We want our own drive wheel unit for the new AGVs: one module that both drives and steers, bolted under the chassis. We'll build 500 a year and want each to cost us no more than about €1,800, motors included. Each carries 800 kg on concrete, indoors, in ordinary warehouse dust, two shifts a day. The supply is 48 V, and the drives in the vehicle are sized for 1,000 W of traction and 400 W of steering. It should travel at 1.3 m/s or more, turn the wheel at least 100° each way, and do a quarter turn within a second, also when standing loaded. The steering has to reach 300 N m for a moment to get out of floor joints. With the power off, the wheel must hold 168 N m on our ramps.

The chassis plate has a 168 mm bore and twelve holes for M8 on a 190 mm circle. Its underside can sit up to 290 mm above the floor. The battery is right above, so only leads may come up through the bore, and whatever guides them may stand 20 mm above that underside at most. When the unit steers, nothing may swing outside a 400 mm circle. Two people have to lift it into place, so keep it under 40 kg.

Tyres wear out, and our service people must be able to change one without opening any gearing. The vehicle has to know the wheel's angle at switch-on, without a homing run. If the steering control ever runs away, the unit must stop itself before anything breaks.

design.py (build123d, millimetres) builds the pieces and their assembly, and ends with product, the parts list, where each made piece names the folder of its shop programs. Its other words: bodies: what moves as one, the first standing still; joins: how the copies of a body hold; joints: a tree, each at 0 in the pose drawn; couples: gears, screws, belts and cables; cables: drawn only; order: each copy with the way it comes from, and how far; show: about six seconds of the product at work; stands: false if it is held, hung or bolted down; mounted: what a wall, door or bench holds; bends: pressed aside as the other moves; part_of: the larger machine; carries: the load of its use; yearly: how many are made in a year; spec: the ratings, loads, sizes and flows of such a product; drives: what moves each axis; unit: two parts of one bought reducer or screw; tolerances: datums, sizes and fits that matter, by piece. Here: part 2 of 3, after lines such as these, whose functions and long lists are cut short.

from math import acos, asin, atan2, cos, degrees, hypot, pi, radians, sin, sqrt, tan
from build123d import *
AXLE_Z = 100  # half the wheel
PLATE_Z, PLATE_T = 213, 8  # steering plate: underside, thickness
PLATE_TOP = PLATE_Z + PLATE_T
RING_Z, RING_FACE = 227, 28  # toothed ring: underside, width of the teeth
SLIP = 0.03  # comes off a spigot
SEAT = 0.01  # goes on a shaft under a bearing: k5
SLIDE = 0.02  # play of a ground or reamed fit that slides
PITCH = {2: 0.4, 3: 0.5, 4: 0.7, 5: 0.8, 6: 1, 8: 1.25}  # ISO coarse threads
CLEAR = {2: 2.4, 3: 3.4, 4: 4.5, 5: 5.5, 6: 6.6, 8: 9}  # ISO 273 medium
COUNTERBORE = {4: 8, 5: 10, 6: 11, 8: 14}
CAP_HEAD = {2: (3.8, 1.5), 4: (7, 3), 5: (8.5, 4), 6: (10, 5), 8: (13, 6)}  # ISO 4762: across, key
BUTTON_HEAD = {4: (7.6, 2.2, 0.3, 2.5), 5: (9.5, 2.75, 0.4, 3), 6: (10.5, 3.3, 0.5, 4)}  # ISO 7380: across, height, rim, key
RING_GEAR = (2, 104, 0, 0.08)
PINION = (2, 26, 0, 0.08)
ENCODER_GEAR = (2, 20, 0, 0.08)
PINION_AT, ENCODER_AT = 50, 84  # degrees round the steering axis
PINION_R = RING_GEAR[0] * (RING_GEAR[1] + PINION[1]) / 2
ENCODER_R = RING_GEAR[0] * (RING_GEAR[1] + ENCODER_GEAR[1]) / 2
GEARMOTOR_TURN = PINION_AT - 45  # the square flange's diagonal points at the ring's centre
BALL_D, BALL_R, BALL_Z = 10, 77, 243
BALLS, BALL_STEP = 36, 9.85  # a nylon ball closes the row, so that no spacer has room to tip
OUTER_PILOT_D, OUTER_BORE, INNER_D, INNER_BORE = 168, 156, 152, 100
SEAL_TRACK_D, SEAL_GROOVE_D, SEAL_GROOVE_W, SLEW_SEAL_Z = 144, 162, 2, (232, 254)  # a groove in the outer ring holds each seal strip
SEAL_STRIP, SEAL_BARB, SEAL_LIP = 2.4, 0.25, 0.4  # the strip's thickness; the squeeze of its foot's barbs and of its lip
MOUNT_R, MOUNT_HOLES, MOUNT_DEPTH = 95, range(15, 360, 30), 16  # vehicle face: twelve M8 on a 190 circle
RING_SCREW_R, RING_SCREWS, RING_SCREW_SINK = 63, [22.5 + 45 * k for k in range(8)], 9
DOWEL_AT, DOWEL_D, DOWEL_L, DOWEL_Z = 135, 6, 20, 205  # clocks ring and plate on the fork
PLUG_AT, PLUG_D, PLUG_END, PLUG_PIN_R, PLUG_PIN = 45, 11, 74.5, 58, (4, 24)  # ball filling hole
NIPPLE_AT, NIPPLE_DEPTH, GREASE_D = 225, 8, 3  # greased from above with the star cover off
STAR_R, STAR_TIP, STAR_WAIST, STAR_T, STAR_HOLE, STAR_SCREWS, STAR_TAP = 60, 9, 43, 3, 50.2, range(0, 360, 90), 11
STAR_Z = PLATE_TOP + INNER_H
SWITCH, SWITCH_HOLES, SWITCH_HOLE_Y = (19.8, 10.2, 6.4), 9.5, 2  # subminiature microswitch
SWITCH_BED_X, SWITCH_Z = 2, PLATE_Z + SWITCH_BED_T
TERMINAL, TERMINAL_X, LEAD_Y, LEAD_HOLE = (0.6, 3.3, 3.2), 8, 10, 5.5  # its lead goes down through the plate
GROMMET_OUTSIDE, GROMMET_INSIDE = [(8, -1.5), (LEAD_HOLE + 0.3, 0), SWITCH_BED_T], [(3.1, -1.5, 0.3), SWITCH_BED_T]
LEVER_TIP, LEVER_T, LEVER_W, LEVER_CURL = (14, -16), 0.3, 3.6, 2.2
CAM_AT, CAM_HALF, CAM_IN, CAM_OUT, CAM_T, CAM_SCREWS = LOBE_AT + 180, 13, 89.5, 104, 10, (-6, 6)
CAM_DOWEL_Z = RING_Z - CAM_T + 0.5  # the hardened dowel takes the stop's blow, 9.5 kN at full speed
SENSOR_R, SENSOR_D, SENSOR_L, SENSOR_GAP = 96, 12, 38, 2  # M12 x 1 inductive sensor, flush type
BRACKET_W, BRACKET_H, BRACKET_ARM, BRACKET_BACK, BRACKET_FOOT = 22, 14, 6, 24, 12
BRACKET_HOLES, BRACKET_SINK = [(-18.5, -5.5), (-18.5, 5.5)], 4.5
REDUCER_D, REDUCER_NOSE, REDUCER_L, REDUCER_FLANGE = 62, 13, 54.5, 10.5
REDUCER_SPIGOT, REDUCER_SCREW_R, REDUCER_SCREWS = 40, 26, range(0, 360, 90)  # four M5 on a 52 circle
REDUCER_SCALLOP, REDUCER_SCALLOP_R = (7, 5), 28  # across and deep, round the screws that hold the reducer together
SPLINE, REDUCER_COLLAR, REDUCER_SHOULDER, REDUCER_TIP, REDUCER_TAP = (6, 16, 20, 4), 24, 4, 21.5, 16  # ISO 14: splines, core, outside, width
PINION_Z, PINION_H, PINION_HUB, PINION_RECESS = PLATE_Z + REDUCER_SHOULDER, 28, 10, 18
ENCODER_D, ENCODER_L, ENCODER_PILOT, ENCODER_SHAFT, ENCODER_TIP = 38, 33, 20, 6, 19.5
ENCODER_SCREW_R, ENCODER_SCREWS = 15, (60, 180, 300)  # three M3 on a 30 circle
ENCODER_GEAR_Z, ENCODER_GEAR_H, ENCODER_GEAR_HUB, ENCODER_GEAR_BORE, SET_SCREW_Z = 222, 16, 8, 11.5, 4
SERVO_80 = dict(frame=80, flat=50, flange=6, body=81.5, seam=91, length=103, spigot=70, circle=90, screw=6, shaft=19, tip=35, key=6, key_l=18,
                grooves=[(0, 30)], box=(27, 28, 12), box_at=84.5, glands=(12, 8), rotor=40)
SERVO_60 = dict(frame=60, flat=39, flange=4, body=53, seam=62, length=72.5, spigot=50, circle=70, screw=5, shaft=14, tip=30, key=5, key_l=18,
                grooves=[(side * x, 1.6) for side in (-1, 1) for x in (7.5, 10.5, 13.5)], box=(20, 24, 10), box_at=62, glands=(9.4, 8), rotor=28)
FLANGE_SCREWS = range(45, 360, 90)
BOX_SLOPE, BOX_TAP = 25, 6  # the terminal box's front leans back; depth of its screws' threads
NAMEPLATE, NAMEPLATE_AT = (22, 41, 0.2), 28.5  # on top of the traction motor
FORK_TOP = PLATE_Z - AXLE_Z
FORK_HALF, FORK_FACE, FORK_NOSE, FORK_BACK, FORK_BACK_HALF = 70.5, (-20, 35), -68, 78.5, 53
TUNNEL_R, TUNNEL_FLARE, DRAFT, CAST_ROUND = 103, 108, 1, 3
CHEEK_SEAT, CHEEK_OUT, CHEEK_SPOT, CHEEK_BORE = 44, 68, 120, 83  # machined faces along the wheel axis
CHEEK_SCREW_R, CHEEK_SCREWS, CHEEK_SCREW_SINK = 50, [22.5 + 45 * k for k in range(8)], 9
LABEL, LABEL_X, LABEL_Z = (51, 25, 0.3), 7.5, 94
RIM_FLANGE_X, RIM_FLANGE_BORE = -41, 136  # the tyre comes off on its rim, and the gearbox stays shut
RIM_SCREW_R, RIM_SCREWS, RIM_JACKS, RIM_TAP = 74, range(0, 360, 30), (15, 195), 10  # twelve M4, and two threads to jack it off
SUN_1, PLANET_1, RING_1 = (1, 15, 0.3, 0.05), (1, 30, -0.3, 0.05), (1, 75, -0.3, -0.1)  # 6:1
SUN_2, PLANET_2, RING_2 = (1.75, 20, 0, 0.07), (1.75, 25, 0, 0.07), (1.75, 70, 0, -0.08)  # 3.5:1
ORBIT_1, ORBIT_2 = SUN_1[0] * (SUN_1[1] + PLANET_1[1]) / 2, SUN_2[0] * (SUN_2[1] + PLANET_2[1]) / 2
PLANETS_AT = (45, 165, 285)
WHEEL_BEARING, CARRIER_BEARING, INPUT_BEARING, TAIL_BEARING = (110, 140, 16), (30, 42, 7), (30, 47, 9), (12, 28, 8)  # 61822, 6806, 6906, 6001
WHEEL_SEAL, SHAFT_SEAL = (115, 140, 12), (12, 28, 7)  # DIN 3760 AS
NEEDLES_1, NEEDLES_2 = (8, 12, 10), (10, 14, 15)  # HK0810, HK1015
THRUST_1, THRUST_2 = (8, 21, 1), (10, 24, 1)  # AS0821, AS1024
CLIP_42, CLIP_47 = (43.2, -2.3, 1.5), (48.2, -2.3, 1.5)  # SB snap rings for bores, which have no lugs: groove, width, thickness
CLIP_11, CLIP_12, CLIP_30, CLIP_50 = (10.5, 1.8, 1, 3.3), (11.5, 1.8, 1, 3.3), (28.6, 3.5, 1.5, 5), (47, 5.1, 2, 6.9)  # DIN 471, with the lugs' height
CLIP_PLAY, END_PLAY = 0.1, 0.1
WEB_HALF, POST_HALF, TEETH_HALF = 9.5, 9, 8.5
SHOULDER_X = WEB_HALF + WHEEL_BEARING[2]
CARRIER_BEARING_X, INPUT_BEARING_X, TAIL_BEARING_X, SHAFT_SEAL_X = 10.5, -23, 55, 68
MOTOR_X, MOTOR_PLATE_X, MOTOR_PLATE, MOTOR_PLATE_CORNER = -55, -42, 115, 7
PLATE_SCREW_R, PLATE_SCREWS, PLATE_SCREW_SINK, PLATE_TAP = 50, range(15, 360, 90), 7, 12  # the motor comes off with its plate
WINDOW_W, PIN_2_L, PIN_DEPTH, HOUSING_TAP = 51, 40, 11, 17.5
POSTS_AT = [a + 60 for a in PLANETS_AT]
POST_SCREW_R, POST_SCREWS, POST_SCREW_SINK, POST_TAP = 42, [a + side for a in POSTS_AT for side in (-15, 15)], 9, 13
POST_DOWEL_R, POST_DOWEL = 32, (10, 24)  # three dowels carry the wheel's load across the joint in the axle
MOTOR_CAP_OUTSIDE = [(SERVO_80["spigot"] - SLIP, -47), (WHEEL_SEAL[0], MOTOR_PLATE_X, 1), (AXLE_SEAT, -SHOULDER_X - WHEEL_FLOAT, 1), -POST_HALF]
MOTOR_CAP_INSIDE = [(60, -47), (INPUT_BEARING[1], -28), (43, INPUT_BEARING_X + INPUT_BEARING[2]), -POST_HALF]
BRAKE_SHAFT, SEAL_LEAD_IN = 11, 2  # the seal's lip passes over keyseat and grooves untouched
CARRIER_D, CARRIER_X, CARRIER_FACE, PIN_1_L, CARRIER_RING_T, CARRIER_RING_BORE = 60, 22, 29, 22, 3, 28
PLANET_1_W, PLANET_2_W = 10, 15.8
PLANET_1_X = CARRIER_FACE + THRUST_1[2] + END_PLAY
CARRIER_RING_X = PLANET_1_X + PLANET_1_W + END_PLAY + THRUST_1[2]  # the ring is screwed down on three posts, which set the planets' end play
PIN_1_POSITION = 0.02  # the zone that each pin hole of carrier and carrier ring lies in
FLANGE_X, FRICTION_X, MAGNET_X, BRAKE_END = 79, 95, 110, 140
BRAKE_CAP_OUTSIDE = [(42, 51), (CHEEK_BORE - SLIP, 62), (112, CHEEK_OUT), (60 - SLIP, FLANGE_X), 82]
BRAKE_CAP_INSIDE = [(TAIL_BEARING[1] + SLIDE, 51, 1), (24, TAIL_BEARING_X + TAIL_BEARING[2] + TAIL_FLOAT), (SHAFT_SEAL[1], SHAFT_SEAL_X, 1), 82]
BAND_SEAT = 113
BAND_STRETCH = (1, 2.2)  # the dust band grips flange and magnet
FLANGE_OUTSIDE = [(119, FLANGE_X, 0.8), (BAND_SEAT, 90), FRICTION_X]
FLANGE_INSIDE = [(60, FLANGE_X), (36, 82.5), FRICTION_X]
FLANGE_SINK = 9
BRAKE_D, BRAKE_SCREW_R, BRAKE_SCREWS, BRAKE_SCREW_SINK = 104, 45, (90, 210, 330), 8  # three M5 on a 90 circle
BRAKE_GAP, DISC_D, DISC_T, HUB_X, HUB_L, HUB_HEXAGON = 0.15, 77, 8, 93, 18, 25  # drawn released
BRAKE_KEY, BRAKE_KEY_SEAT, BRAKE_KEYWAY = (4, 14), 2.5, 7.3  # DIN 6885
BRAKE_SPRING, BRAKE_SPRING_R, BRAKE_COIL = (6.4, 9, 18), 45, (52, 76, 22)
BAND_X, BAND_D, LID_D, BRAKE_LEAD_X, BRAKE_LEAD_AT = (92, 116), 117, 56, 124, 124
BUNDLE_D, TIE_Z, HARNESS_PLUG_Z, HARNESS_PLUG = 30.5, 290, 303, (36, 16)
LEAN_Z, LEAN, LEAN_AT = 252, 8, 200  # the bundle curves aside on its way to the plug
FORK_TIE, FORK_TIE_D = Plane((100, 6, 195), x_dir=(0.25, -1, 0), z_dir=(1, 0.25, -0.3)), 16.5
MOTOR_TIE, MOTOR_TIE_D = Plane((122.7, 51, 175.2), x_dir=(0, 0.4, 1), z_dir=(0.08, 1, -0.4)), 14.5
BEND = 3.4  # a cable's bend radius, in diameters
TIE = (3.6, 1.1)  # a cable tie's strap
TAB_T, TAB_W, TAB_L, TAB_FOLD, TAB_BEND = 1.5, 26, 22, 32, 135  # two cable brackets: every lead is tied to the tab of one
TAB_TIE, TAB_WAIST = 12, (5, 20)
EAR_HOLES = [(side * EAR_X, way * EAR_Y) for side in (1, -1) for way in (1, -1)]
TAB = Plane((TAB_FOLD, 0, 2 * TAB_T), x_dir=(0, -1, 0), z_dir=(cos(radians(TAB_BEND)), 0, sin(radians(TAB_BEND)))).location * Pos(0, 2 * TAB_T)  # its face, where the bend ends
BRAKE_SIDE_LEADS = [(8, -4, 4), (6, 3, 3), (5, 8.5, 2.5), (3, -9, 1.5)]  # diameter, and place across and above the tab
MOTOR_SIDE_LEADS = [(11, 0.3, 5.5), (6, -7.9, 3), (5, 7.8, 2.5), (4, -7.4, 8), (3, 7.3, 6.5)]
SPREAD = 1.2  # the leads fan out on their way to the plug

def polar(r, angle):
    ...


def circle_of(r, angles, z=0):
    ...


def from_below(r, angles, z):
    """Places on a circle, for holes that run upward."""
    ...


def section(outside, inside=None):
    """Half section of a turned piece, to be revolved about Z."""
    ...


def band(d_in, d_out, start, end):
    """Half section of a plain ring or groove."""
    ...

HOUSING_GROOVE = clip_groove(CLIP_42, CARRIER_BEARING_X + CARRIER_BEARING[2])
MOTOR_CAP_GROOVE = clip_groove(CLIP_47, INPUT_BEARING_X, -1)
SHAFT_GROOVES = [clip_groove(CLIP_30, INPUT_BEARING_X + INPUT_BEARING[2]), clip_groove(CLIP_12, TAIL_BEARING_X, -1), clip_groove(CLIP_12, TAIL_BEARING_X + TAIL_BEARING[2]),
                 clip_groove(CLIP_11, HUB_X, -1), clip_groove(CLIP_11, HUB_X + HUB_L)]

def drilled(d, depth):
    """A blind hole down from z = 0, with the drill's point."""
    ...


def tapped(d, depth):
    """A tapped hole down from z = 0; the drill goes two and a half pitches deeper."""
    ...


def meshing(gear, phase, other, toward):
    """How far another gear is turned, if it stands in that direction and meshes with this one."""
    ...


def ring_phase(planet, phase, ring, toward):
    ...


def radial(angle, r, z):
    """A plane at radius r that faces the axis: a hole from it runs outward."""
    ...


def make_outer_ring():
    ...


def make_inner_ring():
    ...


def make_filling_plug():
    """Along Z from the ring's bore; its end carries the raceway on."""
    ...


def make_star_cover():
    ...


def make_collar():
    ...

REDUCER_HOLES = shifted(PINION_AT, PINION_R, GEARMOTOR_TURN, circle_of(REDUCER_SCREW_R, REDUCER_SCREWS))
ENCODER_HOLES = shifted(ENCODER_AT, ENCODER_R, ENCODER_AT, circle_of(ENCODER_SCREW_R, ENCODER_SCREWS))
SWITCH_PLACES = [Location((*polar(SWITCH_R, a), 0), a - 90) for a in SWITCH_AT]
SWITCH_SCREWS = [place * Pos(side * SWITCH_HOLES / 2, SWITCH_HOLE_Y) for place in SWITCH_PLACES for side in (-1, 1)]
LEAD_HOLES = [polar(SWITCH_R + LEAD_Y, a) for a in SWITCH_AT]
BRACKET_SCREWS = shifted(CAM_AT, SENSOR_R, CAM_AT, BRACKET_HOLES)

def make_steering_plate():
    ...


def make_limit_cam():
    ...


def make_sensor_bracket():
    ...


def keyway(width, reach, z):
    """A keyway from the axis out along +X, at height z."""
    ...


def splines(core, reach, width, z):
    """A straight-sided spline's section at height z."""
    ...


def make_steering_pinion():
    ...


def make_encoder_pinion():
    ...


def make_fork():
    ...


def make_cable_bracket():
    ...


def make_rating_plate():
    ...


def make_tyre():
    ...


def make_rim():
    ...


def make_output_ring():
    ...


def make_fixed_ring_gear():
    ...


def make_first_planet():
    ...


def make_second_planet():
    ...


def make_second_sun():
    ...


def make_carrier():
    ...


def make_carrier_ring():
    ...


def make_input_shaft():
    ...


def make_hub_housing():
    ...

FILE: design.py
def make_motor_end_cap():
    with BuildPart() as cap:
        revolve(section(MOTOR_CAP_OUTSIDE, MOTOR_CAP_INSIDE), Axis.Z)
        revolve(band(0, *MOTOR_CAP_GROOVE), Axis.Z, mode=Mode.SUBTRACT)
        with Locations(*circle_of(ORBIT_2, PLANETS_AT, -POST_HALF)):
            add(drilled(NEEDLES_2[0] + SLIP, PIN_DEPTH + 2), mode=Mode.SUBTRACT)
        with Locations(*circle_of(POST_DOWEL_R, POSTS_AT, -POST_HALF)):
            add(drilled(POST_DOWEL[0] + SLIDE, POST_DOWEL[1] / 2 + 1), mode=Mode.SUBTRACT)
        with Locations(*from_below(POST_SCREW_R, POST_SCREWS, MOTOR_PLATE_X)):
            CounterBoreHole(CLEAR[6] / 2, COUNTERBORE[6] / 2, POST_SCREW_SINK)
        with Locations(*from_below(PLATE_SCREW_R, PLATE_SCREWS, MOTOR_PLATE_X)):
            add(tapped(6, PLATE_TAP), mode=Mode.SUBTRACT)
    return cap.part


def motor_plate_outline():
    with BuildSketch() as sketch:
        Rectangle(MOTOR_PLATE, MOTOR_PLATE)
        chamfer(sketch.vertices(), MOTOR_PLATE_CORNER)
    return sketch.sketch


def make_motor_plate():
    """The motor's face is on top; it takes an 80 mm servo flange."""
    thick = MOTOR_PLATE_X - MOTOR_X
    with BuildPart() as plate:
        extrude(motor_plate_outline(), thick)
        with Locations((0, 0, thick)):
            CounterSinkHole(SERVO_80["spigot"] / 2, SERVO_80["spigot"] / 2 + 0.3, counter_sink_angle=90)
        with Locations(*circle_of(PLATE_SCREW_R, [-a for a in PLATE_SCREWS], thick)):
            CounterBoreHole(CLEAR[6] / 2, COUNTERBORE[6] / 2, PLATE_SCREW_SINK)
        with Locations(*circle_of(SERVO_80["circle"] / 2, FLANGE_SCREWS)):
            Hole(SERVO_80["screw"] / 2)
    return plate.part


def make_brake_end_cap():
    with BuildPart() as cap:
        revolve(section(BRAKE_CAP_OUTSIDE, BRAKE_CAP_INSIDE), Axis.Z)
        with Locations(*circle_of(CHEEK_SCREW_R, FLANGE_SCREWS, FLANGE_X)):
            Hole(CLEAR[6] / 2)
    return cap.part


def make_brake_flange():
    with BuildPart() as flange:
        revolve(section(FLANGE_OUTSIDE, FLANGE_INSIDE), Axis.Z)
        with Locations(*circle_of(CHEEK_SCREW_R, FLANGE_SCREWS, FRICTION_X)):
            CounterBoreHole(CLEAR[6] / 2, COUNTERBORE[6] / 2, FLANGE_SINK)
        with Locations(*circle_of(BRAKE_SCREW_R, BRAKE_SCREWS, FRICTION_X)):
            Hole(5 / 2)
    return flange.part


# ---- Bought units


def servo_outline(size, inset=0.0, grooves=()):
    """A servo's square body, with its corners scooped out for the flange screws."""
    frame, flat = size["frame"] - 2 * inset, size["flat"] - 2 * inset
    with BuildSketch() as sketch:
        Rectangle(frame, frame)
        with GridLocations(flat + frame, flat + frame, 2, 2):
            RectangleRounded(frame, frame, size["screw"], mode=Mode.SUBTRACT)
        fillet([v for v in sketch.vertices() if max(abs(v.X), abs(v.Y)) > frame / 2 - 0.01], 1.5)
        for x, width in grooves:
            with Locations(*[Rot(0, 0, a) * Pos(x, frame / 2) for a in (90, 180, 270)]):
                Rectangle(width, 1.2, mode=Mode.SUBTRACT)
    return sketch.sketch


def servo_outlets(size):
    """Where the power cable and the encoder cable leave the terminal box, toward the shaft."""
    length, width, height = size["box"]
    return [(side * width / 4.2, size["frame"] / 2 + height / 2 + 0.5, length / 2 - size["box_at"]) for side in (1, -1)]


def box_screws(size):
    """The four screws on top of the terminal box."""
    length, width, height = size["box"]
    return [Location((side * (width / 2 - 3.5), size["frame"] / 2 + height, z - size["box_at"]), (-90, 0, 0)) for side in (-1, 1) for z in (3.5 - length / 2, length / 9)]


def make_servo_case(size):
    """The flange's face is at z = 0, the shaft points to +z, the terminal box stands on +y."""
    frame, (length, width, height) = size["frame"], size["box"]
    with BuildPart() as case:
        with BuildSketch():
            RectangleRounded(frame, frame, 3)
        extrude(amount=-size["flange"])
        extrude(servo_outline(size, 0.7), -size["length"] + 1)
        extrude(servo_outline(size, 0, size["grooves"]), 0.3 - size["body"])
        for start, end in ((size["body"] + 0.3, size["seam"] - 0.2), (size["seam"] + 0.2, size["length"])):
            extrude(Pos(0, 0, -start) * servo_outline(size), start - end)
        Cylinder(size["spigot"] / 2 - SLIP / 2, 3, align=(Align.CENTER, Align.CENTER, Align.MIN))
        back, front, top = -size["box_at"] - length / 2, length / 2 - size["box_at"], frame / 2 + height
        with BuildSketch(Plane.YZ):
            Polygon((frame / 2 - 1, back), (top, back), (top, front - height * tan(radians(BOX_SLOPE))), (frame / 2, front), (frame / 2 - 1, front), align=None)
        extrude(amount=width / 2, both=True)
        chamfer(case.edges().group_by(Axis.Y)[-1].filter_by(Axis.Z), 1)
        for outlet, d in zip(servo_outlets(size), size["glands"]):
            with Locations(outlet):
                Cylinder(d / 2, length / 3, align=(Align.CENTER, Align.CENTER, Align.MAX))
        with Locations(*box_screws(size)):
            Hole(2 / 2, BOX_TAP)
        with Locations(*circle_of(size["circle"] / 2, FLANGE_SCREWS)):
            Hole(CLEAR[size["screw"]] / 2, size["flange"] + 0.01)
        room = [(size["shaft"] + 1.06, 3, 0), (frame - 18 * frame / 80, 13), (size["shaft"] + 1.06, size["body"] - 3, 0), (frame * 0.55, size["seam"] - 4), size["length"] - 3]
        for (d, start, *_), end in zip(room, [*(row[1] for row in room[1:-1]), room[-1]]):
            revolve(band(0, d, -end, 4 if start == 3 else -start), Axis.Z, mode=Mode.SUBTRACT)
    return case.part


def make_nameplate():
    with BuildPart() as label:
        with BuildSketch():
            RectangleRounded(*NAMEPLATE[:2], 1)
        extrude(amount=NAMEPLATE[2])
    return label.part


def make_servo_stator(size):
    """Laminations and the winding's heads."""
    outside, last = size["frame"] * 62 / 80, size["body"] - 3
    with BuildPart() as stator:
        revolve(band(size["rotor"] + 1, outside, 7 - last, -20), Axis.Z)
        revolve(band(size["rotor"] + 4, outside - 4, 1 - last, -14), Axis.Z)
    return stator.part


def make_servo_rotor(size):
    """Magnet rotor, encoder disc and the shaft with its key."""
    shaft, key = size["shaft"], size["key"]
    with BuildPart() as rotor:
        revolve(section([(size["frame"] * 0.45, -size["seam"] - 2, 0), (shaft + 1, -size["seam"], 0), (size["rotor"], 10 - size["body"]),
                         (shaft + 1, -20), (shaft, 3), size["tip"]]), Axis.Z)
        with BuildSketch(Plane.YZ):
            with Locations((0, 7 + size["key_l"] / 2)):
                SlotOverall(size["key_l"], key - SLIP, rotation=90)
        extrude(amount=shaft / 2 + key / 2 - 0.5)
    return rotor.part


def make_reducer_flange():
    scallop, sunk = REDUCER_SCALLOP
    with BuildPart() as flange:
        revolve(section([(REDUCER_D, -REDUCER_NOSE, 0.3), (REDUCER_SPIGOT - SLIP, 0), 3], [(REDUCER_COLLAR + 2 * SLIP, -REDUCER_NOSE, 0), 3]), Axis.Z)
        with Locations(*circle_of(REDUCER_SCREW_R, REDUCER_SCREWS)):
            Hole(5 / 2, 10)
        with Locations(*circle_of(REDUCER_SCALLOP_R, FLANGE_SCREWS)):
            Hole(scallop / 2, sunk)
        with BuildSketch(Plane.XY.offset(-sunk)):
            with Locations(*circle_of(REDUCER_SCALLOP_R, FLANGE_SCREWS)):
                Circle(5.5 / 2)
                RegularPolygon(2.5 / 2, 6, major_radius=False, mode=Mode.SUBTRACT)
        extrude(amount=3)
    return flange.part


def make_reducer_case():
    with BuildPart() as case:
        with BuildSketch(Plane.XY.offset(-REDUCER_L)):
            RectangleRounded(REDUCER_D, REDUCER_D, 2.5)
        extrude(amount=REDUCER_FLANGE)
        revolve(section([(REDUCER_D - 0.2, -REDUCER_L + 1, 0.3), -REDUCER_NOSE]), Axis.Z)
        for d, start, end in ((SERVO_60["spigot"], -REDUCER_L, 3.5 - REDUCER_L), (28.06, -REDUCER_L, -30), (50, -30, -REDUCER_NOSE)):
            revolve(band(0, d, start, end), Axis.Z, mode=Mode.SUBTRACT)
        with BuildSketch(Plane.XY.offset(-REDUCER_L)):
            with Locations(*circle_of(SERVO_60["circle"] / 2, FLANGE_SCREWS)):
                Circle(SERVO_60["screw"] / 2)
        extrude(amount=REDUCER_FLANGE, mode=Mode.SUBTRACT)
    return case.part


def make_reducer_input():
    """The hub that takes the motor's shaft, and the first sun."""
    with BuildPart() as hub:
        revolve(section([(28, 4 - REDUCER_L), (10, -23), -20]), Axis.Z)
        revolve(band(0, SERVO_60["shaft"], -REDUCER_L, SERVO_60["tip"] + 0.5 - REDUCER_L), Axis.Z, mode=Mode.SUBTRACT)
        extrude(keyway(SERVO_60["key"], 9.3, -REDUCER_L), SERVO_60["tip"], mode=Mode.SUBTRACT)
    return hub.part


def make_reducer_output():
    core, outside, width = SPLINE[1:]
    with BuildPart() as shaft:
        revolve(section([(48, -19.5), (REDUCER_COLLAR, -REDUCER_NOSE - END_PLAY, 0.2), (outside, REDUCER_SHOULDER), REDUCER_TIP]), Axis.Z)
        with BuildSketch(Plane.XY.offset(REDUCER_SHOULDER)):
            Circle(REDUCER_COLLAR / 2)
            add(splines(core, outside, width - SLIP, 0), mode=Mode.SUBTRACT)
        extrude(amount=REDUCER_TIP, mode=Mode.SUBTRACT)
        with Locations((0, 0, REDUCER_TIP)):
            Hole(6 / 2, REDUCER_TAP)
    return shaft.part


def make_encoder_case():
    with BuildPart() as case:
        revolve(section([(ENCODER_D, -ENCODER_L, 1), (ENCODER_D - 1, -4, 0), (ENCODER_D, -3.5, 0.2), (ENCODER_PILOT - SLIP, 0), 4]), Axis.Z)
        revolve(band(0, ENCODER_SHAFT + 0.06, -14, 4), Axis.Z, mode=Mode.SUBTRACT)
        revolve(band(0, 30, -24, -14), Axis.Z, mode=Mode.SUBTRACT)
        with Locations(*circle_of(ENCODER_SCREW_R, ENCODER_SCREWS)):
            Hole(3 / 2, 10)
        for angle in (20, 140, 260):  # the cover's three countersunk screws
            with BuildSketch(radial(angle, ENCODER_D / 2, -6.5)):
                Circle(1.7)
            extrude(amount=0.3, mode=Mode.SUBTRACT)
            with BuildSketch(radial(angle, ENCODER_D / 2, -6.5)):
                Rectangle(2, 0.5)
                Rectangle(0.5, 2)
            extrude(amount=1, mode=Mode.SUBTRACT)
    return case.part


def make_encoder_shaft():
    with BuildPart() as shaft:
        revolve(section([(26, -16, 0), (ENCODER_SHAFT, -14.1, 0.3), ENCODER_TIP]), Axis.Z)
        with Locations((ENCODER_SHAFT / 2 - 0.5, 0, ENCODER_TIP)):
            Box(2, ENCODER_SHAFT, 10, align=(Align.MIN, Align.CENTER, Align.MAX), mode=Mode.SUBTRACT)
    return shaft.part


def make_brake_magnet():
    with BuildPart() as magnet:
        revolve(section([(BRAKE_D, MAGNET_X, 1.2), BRAKE_END], [(38, MAGNET_X), (LID_D, BRAKE_END - 3, 0), BRAKE_END]), Axis.Z)
        revolve(band(*BRAKE_COIL[:2], MAGNET_X, MAGNET_X + BRAKE_COIL[2]), Axis.Z, mode=Mode.SUBTRACT)
        with BuildSketch(Plane.XY.offset(MAGNET_X)):
            with Locations(*circle_of(BRAKE_SCREW_R, BRAKE_SCREWS)):
                Circle(4.5)
        extrude(amount=FRICTION_X - MAGNET_X)
        with BuildSketch(Plane.XY.offset(MAGNET_X)):
            with PolarLocations(BRAKE_SPRING_R, 6):
                Circle(BRAKE_SPRING[1] / 2 + 0.2)
        extrude(amount=BRAKE_SPRING[2], mode=Mode.SUBTRACT)
        with Locations(*circle_of(BRAKE_SCREW_R, BRAKE_SCREWS, BRAKE_END)):
            CounterBoreHole(CLEAR[5] / 2, COUNTERBORE[5] / 2, BRAKE_SCREW_SINK)
    return magnet.part


def make_brake_coil():
    """The potted coil."""
    with BuildPart() as coil:
        revolve(band(*BRAKE_COIL[:2], MAGNET_X + 0.5, MAGNET_X + BRAKE_COIL[2]), Axis.Z)
    return coil.part


def make_brake_grommet():
    with BuildPart() as grommet:
        revolve(section([(11, 0, 0.8), 2.5]), Axis.Z)
    return grommet.part


def make_brake_armature():
    with BuildPart() as armature:
        revolve(band(42, BRAKE_D - 2, FRICTION_X + DISC_T + 2 * BRAKE_GAP, MAGNET_X), Axis.Z)
        with Locations(*circle_of(BRAKE_SCREW_R, BRAKE_SCREWS, MAGNET_X)):
            Hole(4.6)
    return armature.part


def make_brake_disc():
    with BuildPart() as disc:
        with BuildSketch():
            Circle(DISC_D / 2)
            RegularPolygon(HUB_HEXAGON / 2 + 0.03, 6, major_radius=False, mode=Mode.SUBTRACT)
        extrude(amount=DISC_T)
    return disc.part


def make_brake_hub():
    with BuildPart() as hub:
        with BuildSketch():
            RegularPolygon(HUB_HEXAGON / 2, 6, major_radius=False)
            Circle((BRAKE_SHAFT + SEAT) / 2, mode=Mode.SUBTRACT)
        extrude(amount=HUB_L)
        extrude(keyway(BRAKE_KEY[0] + SLIP, BRAKE_KEYWAY, 0), HUB_L, mode=Mode.SUBTRACT)
    return hub.part


def make_brake_band():
    start, end = BAND_X
    middle = (start + end) / 2
    with BuildPart() as rubber:
        revolve(section([(BAND_D + 1, start, 0.6), (BAND_D - 1, start + 2.5), (BAND_D, middle - 0.7, 0.3), (BAND_D - 1, middle + 0.7), (BAND_D, end - 2.5, 0.6), end],
                        [(BAND_SEAT - BAND_STRETCH[0], start, 0), (BRAKE_D - BAND_STRETCH[1], MAGNET_X + 2, 0), end]), Axis.Z)
    return rubber.part


def make_brake_lid():
    with BuildPart() as lid:
        revolve(section([(LID_D, BRAKE_END - 3, 0.6), BRAKE_END + 1]), Axis.Z)
    return lid.part


def make_switch():
    """A microswitch about its own middle: terminals on +y, the lever on -y."""
    with BuildPart() as switch:
        Box(*SWITCH)
        with Locations(*[(x, SWITCH[1] / 2, 0) for x in (-TERMINAL_X, 0, TERMINAL_X)]):
            Box(*TERMINAL, align=(Align.CENTER, Align.MIN, Align.CENTER))
        with Locations((-2.5, -SWITCH[1] / 2, 0)):
            Box(1.2, 1.2, 2.9, align=(Align.CENTER, Align.MAX, Align.CENTER))
        with Locations(*[(side * SWITCH_HOLES / 2, SWITCH_HOLE_Y) for side in (-1, 1)]):
            Hole(CLEAR[2] / 2)
    return switch.part


def make_switch_lever():
    root, tip = Vector(-8, -SWITCH[1] / 2), Vector(*LEVER_TIP)
    way = (tip - root).normalized()
    across = Vector(-way.Y, way.X)
    with BuildPart() as lever:
        with BuildSketch():
            with Locations(tip):
                Circle(LEVER_CURL)
                Circle(LEVER_CURL - LEVER_T, mode=Mode.SUBTRACT)
            end = tip + across * (LEVER_CURL - 0.05)
            Polygon(*[tuple(p)[:2] for p in (root, root - Vector(0, LEVER_T), root + Vector(2, -LEVER_T), end - across * LEVER_T, end, root + Vector(2.1, 0))], align=None)
        extrude(amount=LEVER_W / 2, both=True)
    return lever.part


def make_lead_grommet():
    with BuildPart() as grommet:
        revolve(section(GROMMET_OUTSIDE, GROMMET_INSIDE), Axis.Z)
    return grommet.part


def make_home_sensor():
    """Its sensing face is at z = 0."""
    with BuildPart() as sensor:
        revolve(section([(6, -SENSOR_L - 11), (9.5, -SENSOR_L - 8), (SENSOR_D, -SENSOR_L), 0]), Axis.Z)
    return sensor.part


def make_harness_plug():
    with BuildPart() as plug:
        d, height = HARNESS_PLUG
        revolve(section([(d, 0, 2), (d + 3, height - 6, 0.8), height]), Axis.Z)
        with Locations((0, 0, height)):
            Hole(d / 2 - 2, 5)
            with Locations((d / 2 - 2, 0)):
                Box(4, 3, 5, align=(Align.CENTER, Align.CENTER, Align.MAX))
    return plug.part


def make_cable_tie(across):
    with BuildPart() as tie:
        revolve(band(across, across + 2 * TIE[1], -TIE[0] / 2, TIE[0] / 2), Axis.Z)
        with Locations((across / 2 + 0.5, 0)):
            Box(5, 5.5, 5.5, align=(Align.MIN, Align.CENTER, Align.CENTER))
    return tie.part


def make_tab_tie(leads):
    """Drawn tight round a tab's waist and the leads on it; its head lies under the tab."""
    with BuildSketch() as held:
        Rectangle(TAB_WAIST[1], TAB_T, align=(Align.CENTER, Align.MAX))
        for d, across, above in leads:
            with Locations((across, above)):
                Circle(d / 2)
        make_hull()
    with BuildPart() as tie:
        with BuildSketch():
            offset(held.sketch, TIE[1])
            add(held.sketch, mode=Mode.SUBTRACT)
        extrude(amount=TIE[0] / 2, both=True)
        with Locations((0, -TAB_T - 0.5)):
            Box(5.5, 5, 5.5, align=(Align.CENTER, Align.MAX, Align.CENTER))
    return tie.part


# ---- Standard parts


def make_cap_screw(d, length):
    head, key = CAP_HEAD[d]
    with BuildPart() as screw:
        with BuildSketch(Plane.XZ):
            Polygon((0, -length), (0.4 * d, -length), (d / 2, 0.1 * d - length), (d / 2, 0), (head / 2, 0), (head / 2, 0.9 * d), (head / 2 - 0.1 * d, d), (0, d), align=None)
        revolve(axis=Axis.Z)
        with BuildSketch(Plane.XY.offset(d)):
            RegularPolygon(key / 2, 6, major_radius=False)
        extrude(amount=-0.55 * d, mode=Mode.SUBTRACT)
    return screw.part


def make_round_head_screw(d, length, head, height, rim, key):
    with BuildPart() as screw:
        with BuildSketch(Plane.XZ):
            with BuildLine():
                Polyline((0.7 * key, height), (0, height), (0, -length), (0.4 * d, -length), (d / 2, 0.1 * d - length), (d / 2, 0), (head / 2, 0), (head / 2, rim))
                RadiusArc((0.7 * key, height), (head / 2, rim), 0.55 * head)
            make_face()
        revolve(axis=Axis.Z)
        with BuildSketch(Plane.XY.offset(height)):
            RegularPolygon(key / 2, 6, major_radius=False)
        extrude(amount=-0.6 * height, mode=Mode.SUBTRACT)
    return screw.part


def make_button_screw(d, length):
    return make_round_head_screw(d, length, *BUTTON_HEAD[d])


def make_countersunk_screw(d, length):
    head = 2.24 * d
    with BuildPart() as screw:
        with BuildSketch(Plane.XZ):
            Polygon((0, -length), (0.4 * d, -length), (d / 2, 0.1 * d - length), (d / 2, (d - head) / 2), (head / 2, 0), (0, 0), align=None)
        revolve(axis=Axis.Z)
        with BuildSketch():
            RegularPolygon(0.31 * d, 6, major_radius=False)
        extrude(amount=-0.4 * d, mode=Mode.SUBTRACT)
    return screw.part


def make_set_screw(d, length):
    with BuildPart() as screw:
        revolve(section([(d, -length, 0.3), 0]), Axis.Z)
        with BuildSketch():
            RegularPolygon(d / 4, 6, major_radius=False)
        extrude(amount=-d / 2, mode=Mode.SUBTRACT)
    return screw.part


def make_dowel(d, length):
    with BuildPart() as pin:
        revolve(section([(d, 0, d / 10), length]), Axis.Z)
    return pin.part


def make_sleeve(d_in, d_out, height, play=0.0):
    """A washer, a needle bearing or a coil spring."""
    with BuildPart() as sleeve:
        revolve(band(d_in + play, d_out, 0, height), Axis.Z)
    return sleeve.part


def make_nut(d, across, height):
    with BuildPart() as nut:
        with BuildSketch():
            RegularPolygon(across / 2, 6, major_radius=False)
            Circle(d / 2, mode=Mode.SUBTRACT)
        extrude(amount=height)
    return nut.part

def make_inner_race(bore, outside, width):
    with BuildPart() as ring:
        revolve(band(bore, bore + 0.32 * (outside - bore), 0, width), Axis.Z)
        with Locations((0, 0, width / 2)):
            Torus((bore + outside) / 4, (outside - bore) / 8 + 0.05, mode=Mode.SUBTRACT)
    return ring.part


def make_outer_race(bore, outside, width):
    """With the seals as one recessed web, and the row of balls as one ring."""
    wall = 0.32 * (outside - bore)
    with BuildPart() as ring:
        revolve(band(outside - wall, outside, 0, width), Axis.Z)
        revolve(band(bore + wall + 0.1, outside - wall, 0.3, width - 0.3), Axis.Z)
        with Locations((0, 0, width / 2)):
            Torus((bore + outside) / 4, (outside - bore) / 8)
    return ring.part


def make_lip_seal(shaft, bore, width):
    """Its closed face and its dust lip are on top; it is drawn as it sits."""
    r, wall = shaft / 2, min((bore - shaft) / 8, 2)
    lips = [(r, width), (r, 0.95 * width), (r + 0.5, 0.8 * width), (r + 0.5, 0.5 * width), (r, 0.35 * width), (r, 0.25 * width), (r + wall, 0.15 * width)]
    with BuildPart() as seal:
        with BuildSketch(Plane.XZ):
            Polygon((bore / 2, 0), (bore / 2, width), *lips, (r + wall + 0.5, width - wall), (bore / 2 - wall, width - wall), (bore / 2 - wall, 0), align=None)
        revolve(axis=Axis.Z)
    return seal.part


def make_slewing_seal():
    """About the middle of its groove. The lip leans away from the balls, so that spent grease lifts it and gets out."""
    bore, half, lip = OUTER_BORE / 2, SEAL_STRIP / 2, SEAL_TRACK_D / 2 - SEAL_LIP
    foot = [(bore, half), (bore, 0.8), (bore + 1, 0.8), (bore + 1, SEAL_GROOVE_W / 2 + SEAL_BARB), (SEAL_GROOVE_D / 2, 0.5)]
    with BuildPart() as seal:
        with BuildSketch(Plane.XZ):
            Polygon(*[(r, -z) for r, z in foot], *foot[::-1], (lip + 3.5, half), (lip, half + 1.2), (lip, half + 0.5), (bore - 1, -half), align=None)
        revolve(axis=Axis.Z)
    return seal.part


def make_circlip(groove, width, thickness, lug=0):
    with BuildPart() as clip:
        revolve(band(*sorted((groove, groove + 2 * width)), 0, thickness), Axis.Z, revolution_arc=330)
        if lug:
            turn = degrees(lug / (groove + lug))
            with BuildSketch():
                with Locations(*circle_of((groove + lug) / 2 + 0.1, (turn, 330 - turn))):
                    Circle(lug / 2 - 0.1)
            extrude(amount=thickness)
            with Locations(*circle_of((groove + lug) / 2 + 0.1, (turn, 330 - turn))):
                Hole(lug / 5)
    return clip.part


def make_key(width, length):
    with BuildPart() as key:
        with BuildSketch(Plane.YZ):
            SlotOverall(length, width, rotation=90)
        extrude(amount=width)
    return key.part


def make_ball():
    with BuildPart() as ball:
        Sphere(BALL_D / 2)
    return ball.part


def make_ball_spacer():
    """Along Z, with a seat for a ball at each end."""
    half = BALL_R * sin(radians(BALL_STEP / 2))
    with BuildPart() as spacer:
        Cylinder(4, 6)
        with Locations((0, 0, -half), (0, 0, half)):
            Sphere(BALL_D / 2 + 0.03, mode=Mode.SUBTRACT)
    return spacer.part


def make_grease_nipple():
    """Its head leans 45 degrees toward +X."""
    with BuildPart() as head:
        revolve(section([(4.5, 0, 0), (6.5, 9.5, 1.2), 13]), Axis.Z)
    with BuildPart() as nipple:
        revolve(section([(6, -5.5), 1]), Axis.Z)
        Box(9, 9, 9, align=(Align.CENTER, Align.CENTER, Align.MIN))
        with Locations(Location((0, 0, 5), (0, 45, 0))):
            add(head.part)
    return nipple.part


# ---- Places
HUB = Plane((0, 0, AXLE_Z), x_dir=(0, 1, 0), z_dir=(1, 0, 0)).location
FLIP = Rot(180, 0, 0)
GEARMOTOR = Location((*polar(PINION_R, PINION_AT), PLATE_Z), GEARMOTOR_TURN)
STEERING_MOTOR = GEARMOTOR * Location((0, 0, -REDUCER_L), -90)
ENCODER = Location((*polar(ENCODER_R, ENCODER_AT), PLATE_Z), ENCODER_AT)
SENSOR = Location((*polar(SENSOR_R, CAM_AT), 0), CAM_AT)
SENSOR_Z = RING_Z - CAM_T - SENSOR_GAP
SWITCHES = [place * Location((0, 0, SWITCH_Z + SWITCH[2] / 2), (0, turn, 0)) for place, turn in zip(SWITCH_PLACES, (0, 180))]
CABLE_BRACKETS = [Location((0, 0, PLATE_Z), turn) for turn in (0, 180)]  # brake side, motor side
TABS = [place * TAB * Pos(0, 0, TAB_TIE) for place in CABLE_BRACKETS]
PINION_TURN = meshing(RING_GEAR, 0, PINION, PINION_AT) % (360 / PINION[1])
ENCODER_TURN = meshing(RING_GEAR, 0, ENCODER_GEAR, ENCODER_AT) % (360 / ENCODER_GEAR[1]) + 72  # the set screw faces outward
PINION_AXIS = Location((*polar(PINION_R, PINION_AT), 0), PINION_TURN)
ENCODER_AXIS = Location((*polar(ENCODER_R, ENCODER_AT), 0), ENCODER_TURN)
PLANET_1_TURN = [meshing(SUN_1, 0, PLANET_1, a) for a in PLANETS_AT]
PLANET_2_TURN = [meshing(SUN_2, 0, PLANET_2, a) for a in PLANETS_AT]
RING_1_TURN = ring_phase(PLANET_1, PLANET_1_TURN[0], RING_1, PLANETS_AT[0])
RING_2_TURN = ring_phase(PLANET_2, PLANET_2_TURN[0], RING_2, PLANETS_AT[0])
WHEEL = HUB * Rot(0, 0, RING_2_TURN)
BALLS_AT = [PLUG_AT + 180 + BALL_STEP * (k - (BALLS - 1) / 2) for k in range(BALLS)]
SPACERS_AT = [a + BALL_STEP / 2 for a in BALLS_AT[:-1]]


def station(x, turn=0):
    return HUB * Location((0, 0, x), turn)


def along_bundle(z):
    share = (z - LEAN_Z) / (HARNESS_PLUG_Z - LEAN_Z)
    return Location((*polar(LEAN * share ** 2, LEAN_AT), z), (*polar(1, LEAN_AT + 90), 0), degrees(atan2(2 * LEAN * share, HARNESS_PLUG_Z - LEAN_Z)))


def round_hub(r, angles, x):
    return [HUB * Pos(p) for p in circle_of(r, angles, x)]


def round_top(r, angles, z):
    return [Pos(p) for p in circle_of(r, angles, z)]


if __name__ == "__main__":
    ball, spacer, switch, lever = make_ball(), make_ball_spacer(), make_switch(), make_switch_lever()
    slewing_seal, wheel_seal = make_slewing_seal(), make_lip_seal(*WHEEL_SEAL)
    first_planet, second_planet = make_first_planet(), make_second_planet()
    first_washer, second_washer = make_sleeve(*THRUST_1, 0.05), make_sleeve(*THRUST_2, 0.05)
    wheel_inner, wheel_outer = make_inner_race(*WHEEL_BEARING), make_outer_race(*WHEEL_BEARING)
    hub_clip, tail_clip, tie = make_circlip(*CLIP_11), make_circlip(*CLIP_12), make_cable_tie
    box_screw, cable_bracket = make_round_head_screw(2, 5, 4, 1.6, 0.7, 1.3), make_cable_bracket()
    assembly = Compound(children=[
        Location((0, 0, RING_Z)) * make_outer_ring(),  # Outer ring-1
        Location((0, 0, PLATE_TOP)) * make_inner_ring(),  # Inner ring-1
        *[place * ball for place in round_top(BALL_R, BALLS_AT, BALL_Z)],  # Ball
        *[Rot(0, 0, a) * Location((BALL_R * cos(radians(BALL_STEP / 2)), 0, BALL_Z), (90, 0, 0)) * spacer for a in SPACERS_AT],  # Ball spacer
        Location((*polar(BALL_R, PLUG_AT), BALL_Z)) * make_ball(),  # Closing ball-1
        Plane((*polar(INNER_BORE / 2, PLUG_AT), BALL_Z), x_dir=(*polar(1, PLUG_AT + 90), 0), z_dir=(*polar(1, PLUG_AT), 0)).location * make_filling_plug(),  # Filling plug-1
        Location((*polar(PLUG_PIN_R, PLUG_AT), STAR_Z - PLUG_PIN[1] - 0.5)) * make_dowel(*PLUG_PIN),  # Plug pin-1
        Plane((*polar(INNER_BORE / 2 - 0.2, NIPPLE_AT), BALL_Z), x_dir=(0, 0, 1), z_dir=(*polar(-1, NIPPLE_AT), 0)).location * make_grease_nipple(),  # Grease nipple-1
        Location((0, 0, SLEW_SEAL_Z[0])) * FLIP * slewing_seal,  # Slewing seal-1
        Location((0, 0, SLEW_SEAL_Z[1])) * slewing_seal,  # Slewing seal-2
        Location((*polar(MOUNT_R, CAM_AT), RING_Z - CAM_T), CAM_AT) * make_limit_cam(),  # Limit cam-1
        *[place * make_countersunk_screw(4, 35) for place in round_top(MOUNT_R, [CAM_AT + a for a in CAM_SCREWS], RING_Z + RING_FACE)],  # Cam screw
        Location((*polar(MOUNT_R, CAM_AT), CAM_DOWEL_Z)) * make_dowel(DOWEL_D, DOWEL_L),  # Cam dowel-1
        *[place * make_cap_screw(8, 45) for place in round_top(RING_SCREW_R, RING_SCREWS, STAR_Z - RING_SCREW_SINK)],  # Ring screw
        Location((*polar(RING_SCREW_R, DOWEL_AT), DOWEL_Z)) * make_dowel(DOWEL_D, DOWEL_L),  # Ring dowel-1
        Location((0, 0, STAR_Z)) * make_star_cover(),  # Star cover-1
        Location((0, 0, STAR_Z + STAR_T)) * make_collar(),  # Collar-1
        Location((0, 0, STAR_Z - END_PLAY - CLIP_50[2])) * make_circlip(*CLIP_50),  # Collar circlip-1
        *[place * make_button_screw(5, 12) for place in round_top(STAR_R, STAR_SCREWS, STAR_Z + STAR_T)],  # Star screw
        Location((0, 0, PLATE_Z)) * make_steering_plate(),  # Steering plate-1
        Location((0, 0, AXLE_Z)) * make_fork(),  # Fork-1
        *[place * cable_bracket for place in CABLE_BRACKETS],  # Cable bracket
        *[Pos(*p, PLATE_Z + TAB_T) * make_button_screw(4, 8) for p in EAR_HOLES],  # Cable bracket screw
        Location((LABEL_X, (FORK_TOP - LABEL_Z) * tan(radians(DRAFT)) - FORK_HALF, AXLE_Z + LABEL_Z), (90 + DRAFT, 0, 0)) * make_rating_plate(),  # Rating plate-1
        GEARMOTOR * make_reducer_flange(),  # Reducer flange-1
        GEARMOTOR * make_reducer_case(),  # Reducer case-1
        GEARMOTOR * Rot(0, 0, -90) * make_reducer_input(),  # Reducer input-1
        PINION_AXIS * Pos(0, 0, PLATE_Z) * make_reducer_output(),  # Reducer output-1
        *[Pos(*p, PLATE_TOP) * make_cap_screw(5, 16) for p in REDUCER_HOLES],  # Reducer screw
        STEERING_MOTOR * make_servo_case(SERVO_60),  # Steering motor-1
        STEERING_MOTOR * make_servo_stator(SERVO_60),  # Steering stator-1
        STEERING_MOTOR * make_servo_rotor(SERVO_60),  # Steering rotor-1
        *[motor * place * box_screw for motor, size in ((STEERING_MOTOR, SERVO_60), (station(MOTOR_X), SERVO_80)) for place in box_screws(size)],  # Box screw
        *[STEERING_MOTOR * Pos(p) * FLIP * make_cap_screw(5, 12) for p in circle_of(SERVO_60["circle"] / 2, FLANGE_SCREWS, -SERVO_60["flange"])],  # Steering motor screw
        PINION_AXIS * Pos(0, 0, PINION_Z) * make_steering_pinion(),  # Steering pinion-1
        PINION_AXIS * Pos(0, 0, PINION_Z + PINION_RECESS) * make_sleeve(CLEAR[6], 22, 2),  # Pinion washer-1
        PINION_AXIS * Pos(0, 0, PINION_Z + PINION_RECESS + 2) * make_button_screw(6, 16),  # Pinion screw-1
        ENCODER * make_encoder_case(),  # Encoder-1
        ENCODER_AXIS * Pos(0, 0, PLATE_Z) * make_encoder_shaft(),  # Encoder shaft-1
        *[Pos(*p, PLATE_TOP) * make_round_head_screw(3, 16, 5.6, 2.4, 1, 2) for p in ENCODER_HOLES],  # Encoder screw
        ENCODER_AXIS * Pos(0, 0, ENCODER_GEAR_Z) * make_encoder_pinion(),  # Encoder pinion-1
        ENCODER_AXIS * Location((ENCODER_SHAFT / 2 - 0.5 + 4, 0, ENCODER_GEAR_Z + SET_SCREW_Z), (0, 90, 0)) * make_set_screw(3, 4),  # Set screw-1
        *[place * switch for place in SWITCHES],  # Limit switch
        *[place * lever for place in SWITCHES],  # Switch lever
        *[place * Pos(0, 0, SWITCH_Z + SWITCH[2]) * make_cap_screw(2, 12) for place in SWITCH_SCREWS],  # Switch screw
        *[place * Pos(0, 0, PLATE_Z) * FLIP * make_nut(2, 4, 1.6) for place in SWITCH_SCREWS],  # Switch nut
        *[Pos(*p, PLATE_Z) * make_lead_grommet() for p in LEAD_HOLES],  # Lead grommet
        SENSOR * Pos(0, 0, PLATE_Z - BRACKET_H) * make_sensor_bracket(),  # Sensor bracket-1
        *[Pos(*p, PLATE_Z - BRACKET_H + BRACKET_SINK) * FLIP * make_cap_screw(4, 16) for p in BRACKET_SCREWS],  # Bracket screw
        SENSOR * Pos(0, 0, SENSOR_Z) * make_home_sensor(),  # Home sensor-1
        SENSOR * Location((0, 0, PLATE_Z - BRACKET_H - 4), 30) * make_nut(SENSOR_D, 17, 4),  # Lock nut-1
        WHEEL * make_tyre(),  # Tyre-1
        WHEEL * make_rim(),  # Rim-1
        *[WHEEL * place * make_countersunk_screw(4, 12) for place in from_below(RIM_SCREW_R, RIM_SCREWS, RIM_FLANGE_X)],  # Rim screw
        WHEEL * make_output_ring(),  # Output ring-1
        *[station(x) * wheel_inner for x in (WEB_HALF, -SHOULDER_X)],  # Wheel bearing inner
        *[station(x) * wheel_outer for x in (WEB_HALF, -SHOULDER_X)],  # Wheel bearing outer
        station(SHOULDER_X) * wheel_seal,  # Wheel seal-1
        station(-SHOULDER_X) * FLIP * wheel_seal,  # Wheel seal-2
        HUB * make_hub_housing(),  # Hub housing-1
        HUB * make_motor_end_cap(),  # Motor end cap-1
        station(MOTOR_PLATE_X) * FLIP * make_motor_plate(),  # Motor plate-1
        *[place * FLIP * make_cap_screw(6, 16) for place in round_hub(PLATE_SCREW_R, PLATE_SCREWS, MOTOR_X + PLATE_SCREW_SINK)],  # Plate screw
        *[place * FLIP * make_cap_screw(6, 35) for place in round_hub(POST_SCREW_R, POST_SCREWS, MOTOR_PLATE_X + POST_SCREW_SINK)],  # Post screw
        *[place * make_dowel(*POST_DOWEL) for place in round_hub(POST_DOWEL_R, POSTS_AT, -POST_HALF - POST_DOWEL[1] / 2)],  # Post dowel
        *[place * make_cap_screw(8, 30) for place in round_hub(CHEEK_SCREW_R, CHEEK_SCREWS, CHEEK_OUT - CHEEK_SCREW_SINK)],  # Cheek screw
        *[place * make_dowel(NEEDLES_2[0], PIN_2_L) for place in round_hub(ORBIT_2, PLANETS_AT, -PIN_2_L / 2)],  # Second pin
        *[place * Rot(0, 0, turn) * second_planet for place, turn in zip(round_hub(ORBIT_2, PLANETS_AT, -PLANET_2_W / 2), PLANET_2_TURN)],  # Second planet
        *[place * make_sleeve(*NEEDLES_2, 0.04) for place in round_hub(ORBIT_2, PLANETS_AT, -NEEDLES_2[2] / 2)],  # Second needle bearing
        *[place * second_washer for x in (POST_HALF - THRUST_2[2], -POST_HALF) for place in round_hub(ORBIT_2, PLANETS_AT, x)],  # Second thrust washer
        HUB * make_second_sun(),  # Second sun-1
        station(CARRIER_BEARING_X) * make_inner_race(*CARRIER_BEARING),  # Carrier bearing inner-1
        station(CARRIER_BEARING_X) * make_outer_race(*CARRIER_BEARING),  # Carrier bearing outer-1
        station(HOUSING_GROOVE[1]) * make_circlip(*CLIP_42),  # Carrier circlip-1
        HUB * make_carrier(),  # Carrier-1
        station(CARRIER_RING_X) * make_carrier_ring(),  # Carrier ring-1
        *[place * make_button_screw(4, 10) for place in round_hub(ORBIT_1, POSTS_AT, CARRIER_RING_X + CARRIER_RING_T)],  # Carrier screw
        *[place * make_dowel(NEEDLES_1[0], PIN_1_L) for place in round_hub(ORBIT_1, PLANETS_AT, CARRIER_X)],  # First pin
        *[place * Rot(0, 0, turn) * first_planet for place, turn in zip(round_hub(ORBIT_1, PLANETS_AT, PLANET_1_X), PLANET_1_TURN)],  # First planet
        *[place * make_sleeve(*NEEDLES_1, 0.04) for place in round_hub(ORBIT_1, PLANETS_AT, PLANET_1_X)],  # First needle bearing
        *[place * first_washer for x in (CARRIER_FACE, CARRIER_RING_X - THRUST_1[2]) for place in round_hub(ORBIT_1, PLANETS_AT, x)],  # First thrust washer
        station(0, RING_1_TURN) * make_fixed_ring_gear(),  # Fixed ring gear-1
        HUB * make_input_shaft(),  # Input shaft-1
        station(INPUT_BEARING_X) * make_inner_race(*INPUT_BEARING),  # Input bearing inner-1
        station(INPUT_BEARING_X) * make_outer_race(*INPUT_BEARING),  # Input bearing outer-1
        station(SHAFT_GROOVES[0][1]) * make_circlip(*CLIP_30),  # Shaft circlip-1
        station(INPUT_BEARING_X - CLIP_47[2]) * make_circlip(*CLIP_47),  # Input circlip-1
        station(MOTOR_X) * make_servo_case(SERVO_80),  # Traction motor-1
        station(MOTOR_X) * make_servo_stator(SERVO_80),  # Traction stator-1
        station(MOTOR_X) * make_servo_rotor(SERVO_80),  # Traction rotor-1
        station(MOTOR_X) * Location((0, SERVO_80["frame"] / 2, -NAMEPLATE_AT), (-90, 0, 0)) * make_nameplate(),  # Motor nameplate-1
        *[place * FLIP * make_cap_screw(6, 16) for place in round_hub(SERVO_80["circle"] / 2, FLANGE_SCREWS, MOTOR_X - SERVO_80["flange"])],  # Traction motor screw
        HUB * make_brake_end_cap(),  # Brake end cap-1
        station(TAIL_BEARING_X) * make_inner_race(*TAIL_BEARING),  # Tail bearing inner-1
        station(TAIL_BEARING_X) * make_outer_race(*TAIL_BEARING),  # Tail bearing outer-1
        *[station(x) * tail_clip for x in (TAIL_BEARING_X - CLIP_12[2], TAIL_BEARING_X + TAIL_BEARING[2])],  # Tail circlip
        station(SHAFT_SEAL_X) * make_lip_seal(*SHAFT_SEAL),  # Shaft seal-1
        HUB * make_brake_flange(),  # Brake flange-1
        *[place * make_cap_screw(6, 30) for place in round_hub(CHEEK_SCREW_R, FLANGE_SCREWS, FRICTION_X - FLANGE_SINK)],  # Flange screw
        station(HUB_X + HUB_L / 2) * Pos(BRAKE_SHAFT / 2 - BRAKE_KEY_SEAT, 0) * make_key(*BRAKE_KEY),  # Brake key-1
        station(HUB_X) * make_brake_hub(),  # Brake hub-1
        *[station(x) * hub_clip for x in (HUB_X - CLIP_11[2], HUB_X + HUB_L)],  # Hub circlip
        station(FRICTION_X + BRAKE_GAP) * make_brake_disc(),  # Brake disc-1
        HUB * make_brake_armature(),  # Brake armature-1
        HUB * make_brake_magnet(),  # Brake magnet-1
        HUB * make_brake_coil(),  # Brake coil-1
        *[place * make_sleeve(*BRAKE_SPRING) for place in round_hub(BRAKE_SPRING_R, range(0, 360, 60), MAGNET_X)],  # Brake spring
        station(BRAKE_LEAD_X, BRAKE_LEAD_AT) * Location((BRAKE_D / 2, 0, 0), (0, 90, 0)) * make_brake_grommet(),  # Brake grommet-1
        HUB * make_brake_band(),  # Dust band-1
        HUB * make_brake_lid(),  # Brake lid-1
        *[place * make_cap_screw(5, 45) for place in round_hub(BRAKE_SCREW_R, BRAKE_SCREWS, BRAKE_END - BRAKE_SCREW_SINK)],  # Brake screw
        along_bundle(TIE_Z) * tie(BUNDLE_D),  # Bundle tie-1
        FORK_TIE.location * tie(FORK_TIE_D),  # Fork tie-1
        MOTOR_TIE.location * tie(MOTOR_TIE_D),  # Motor tie-1
        TABS[0] * make_tab_tie(BRAKE_SIDE_LEADS),  # Brake side tie-1
        TABS[1] * make_tab_tie(MOTOR_SIDE_LEADS),  # Motor side tie-1
        along_bundle(HARNESS_PLUG_Z) * make_harness_plug(),  # Harness plug-1
    ])


def each(name, count, first=1):
    return [f"{name}-{k}" for k in range(first, first + count)]


def made(name, material, finish, **more):
    return {name: {"folder": name.lower().replace(" ", "_"), "material": material, "finish": finish, **more}}


def bought(what, finish, material="steel", **more):
    return {"bought": what, "finish": finish, "material": material, **more}


def female(d, places, start, end):
    return [{"male": False, "d": d, "pitch": PITCH[d], "from": [x, y, start], "to": [x, y, end]} for x, y, *_ in places]


def box_threads(size):
    return [{"male": False, "d": 2, "pitch": PITCH[2], "from": list(point(place)), "to": list(point(place, (0, 0, -BOX_TAP)))} for place in box_screws(size)]


def pin_holes(z):
    """The three holes for the first planets' pins, reamed in one set-up."""
    return {"features": [{"at": list(p), "size": "H7", "position": PIN_1_POSITION} for p in circle_of(ORBIT_1, PLANETS_AT, z)]}


def put(*copies, way=None, travel=60, **more):
    return {"put": list(copies), **({"from": list(way), "travel": travel} if way else {}), **more}


def group(name, *steps):
    return {"group": name, "steps": list(steps)}


def copies_in(steps):
    return [name for step in steps for name in (copies_in(step["steps"]) if "group" in step else step["put"]) if name[0] != "@"]


def hinge(name, on, at, axis, **more):
    return {"name": name, "type": "hinge", "on": on, "moves": name, "at": list(at), "axis": list(axis), **more}


def point(place, at=(0, 0, 0)):
    return tuple((place * Pos(at)).position)


def cable(tab, lead, start, corners, foot):
    """From a terminal round its corners to the foot of its tab, so far below the tie; up the tab, and through the collar to its seat in the plug."""
    d, across, above = lead
    at_tie, climb = Vector(point(tab, (across, above, 0))), Plane(tab).z_dir
    seat = (SPREAD * above * at_tie.X / abs(at_tie.X), SPREAD * at_tie.Y)
    top = at_tie + climb * ((seat[0] - at_tie.X) / climb.X)
    held = [["vehicle", list(point(place, (*seat, 0))), list(Plane(place).z_dir)] for place in map(along_bundle, (TIE_Z, HARNESS_PLUG_Z))]
    points, through = [Vector(p) for p in (start, *corners, at_tie - climb * foot, top, held[0][1])], []
    for a, b, c in zip(points, points[1:], points[2:]):
        before, after = (b - a).normalized(), (c - b).normalized()
        reach = BEND * d * tan(radians(before.get_angle(after) / 2))
        through += [(b - before * reach, before), (b + after * reach, after)]
    through = [(points[0], through[0][1]), *through[(through[0][0] - points[0]).length < d:]]
    return {"d": d, "finish": "black rubber", "through": [*[["fork", list(p), list(way)] for p, way in through], *held]}


def core(place, side, colour):
    """A core of a switch's lead, in a loop from the jacket's end to an outer terminal."""
    start, end = Vector(point(place, (0.7 * side, LEAD_Y, SWITCH_LEAD_Z + 2))), Vector(point(place, (side * TERMINAL_X, SWITCH[1] / 2 + TERMINAL[1] - 1, SWITCH_LEAD_Z + 2)))
    top = onward((start + end) / 2, UP, (end - start).length / 2)
    return {"d": 1.2, "finish": f"{colour} plastic", "through": [["fork", list(p), list(way)] for p, way in (
        (onward(start, DOWN, 2), UP), (start, UP), (top, (end - start).normalized()), (end, DOWN))]}


def tied(u, v, *along):
    """Corners of a cable's run through the tie beside the cheek."""
    return [FORK_TIE.from_local_coords((u, v, s)) for s in along]


def onward(start, way, length):
    return Vector(start) + Vector(way) * length


UP, DOWN, BRAKE_SIDE, MOTOR_SIDE = (0, 0, 1), (0, 0, -1), (1, 0, 0), (-1, 0, 0)
INWARD = (*polar(-1, PLUG_AT), 0)
TRACTION_SERVO = "servo motor 48 V 1000 W 26.4 A 3.18 N m 3000 rpm, 80 mm flange, with 2500-line encoder"
STEERING_SERVO = "servo motor 48 V 400 W 11 A 1.27 N m 3000 rpm, 60 mm flange, with 2500-line encoder"
REDUCER = "planetary reducer 35:1, 62 mm frame, 50 N m, 90 N m peak, splined shaft on taper rollers for 3.2 kN radial"
ANGLE_ENCODER = "absolute rotary encoder 38 mm, 5 V, RS485, multi-turn"
BRAKE = "spring-applied brake 8 N m, 24 V 25 W, with dust band"
MICROSWITCH = "subminiature microswitch 20 x 10 x 6.4, 5 A, 0.5 pretravel, with 25 mm curled lever"
BLACK_STEEL, BLACK_PAINT = "blackened steel", "#1d1d1f paint"
CASE_STEEL, ALLOY_STEEL, ALUMINIUM = "case-hardening steel 16MnCr5", "alloy steel 42CrMo4", "aluminium 6061-T6"
TRACTION_OUTLETS = [point(station(MOTOR_X), p) for p in servo_outlets(SERVO_80)]
STEERING_OUTLETS = [point(STEERING_MOTOR, p) for p in servo_outlets(SERVO_60)]
SWITCH_LEAD_Z = SWITCH_Z + SWITCH[2] / 2
SWITCH_LEADS = [(*p, SWITCH_LEAD_Z) for p in LEAD_HOLES]
ENCODER_LEAD_WAY, BRAKE_LEAD_WAY = (*polar(1, 217), 0), (0, *polar(1, BRAKE_LEAD_AT))
ENCODER_LEAD = onward(point(ENCODER, (0, 0, 5 - ENCODER_L)), ENCODER_LEAD_WAY, ENCODER_D / 2)
SENSOR_LEAD = point(SENSOR, (0, 0, SENSOR_Z - SENSOR_L - 11))
BRAKE_LEAD = point(station(BRAKE_LEAD_X, BRAKE_LEAD_AT), (BRAKE_D / 2 + 2.5, 0, 0))

FILLING = [put(name, way=INWARD, travel=40, turn={"at": [0, 0, BALL_Z], "axis": UP, "angle": PLUG_AT - at})
           for at, name in sorted([*zip(BALLS_AT, each("Ball", BALLS)), *zip(SPACERS_AT, each("Ball spacer", BALLS - 1))], reverse=True)]
ORDER = [
    group("carrier", put("Carrier-1"), put(*each("First pin", 3), way=BRAKE_SIDE), put(*each("First thrust washer", 3), way=BRAKE_SIDE),
          *[step for k in (1, 2, 3) for step in (group(f"first planet {k}", put(f"First planet-{k}"), put(f"First needle bearing-{k}", way=BRAKE_SIDE)), put(f"@first planet {k}", way=BRAKE_SIDE))],
          put(*each("First thrust washer", 3, 4), way=BRAKE_SIDE), put("Carrier ring-1", way=BRAKE_SIDE), put(*each("Carrier screw", 3), way=BRAKE_SIDE)),
    group("tyre", put("Rim-1"), put("Tyre-1", in_place="poured")),
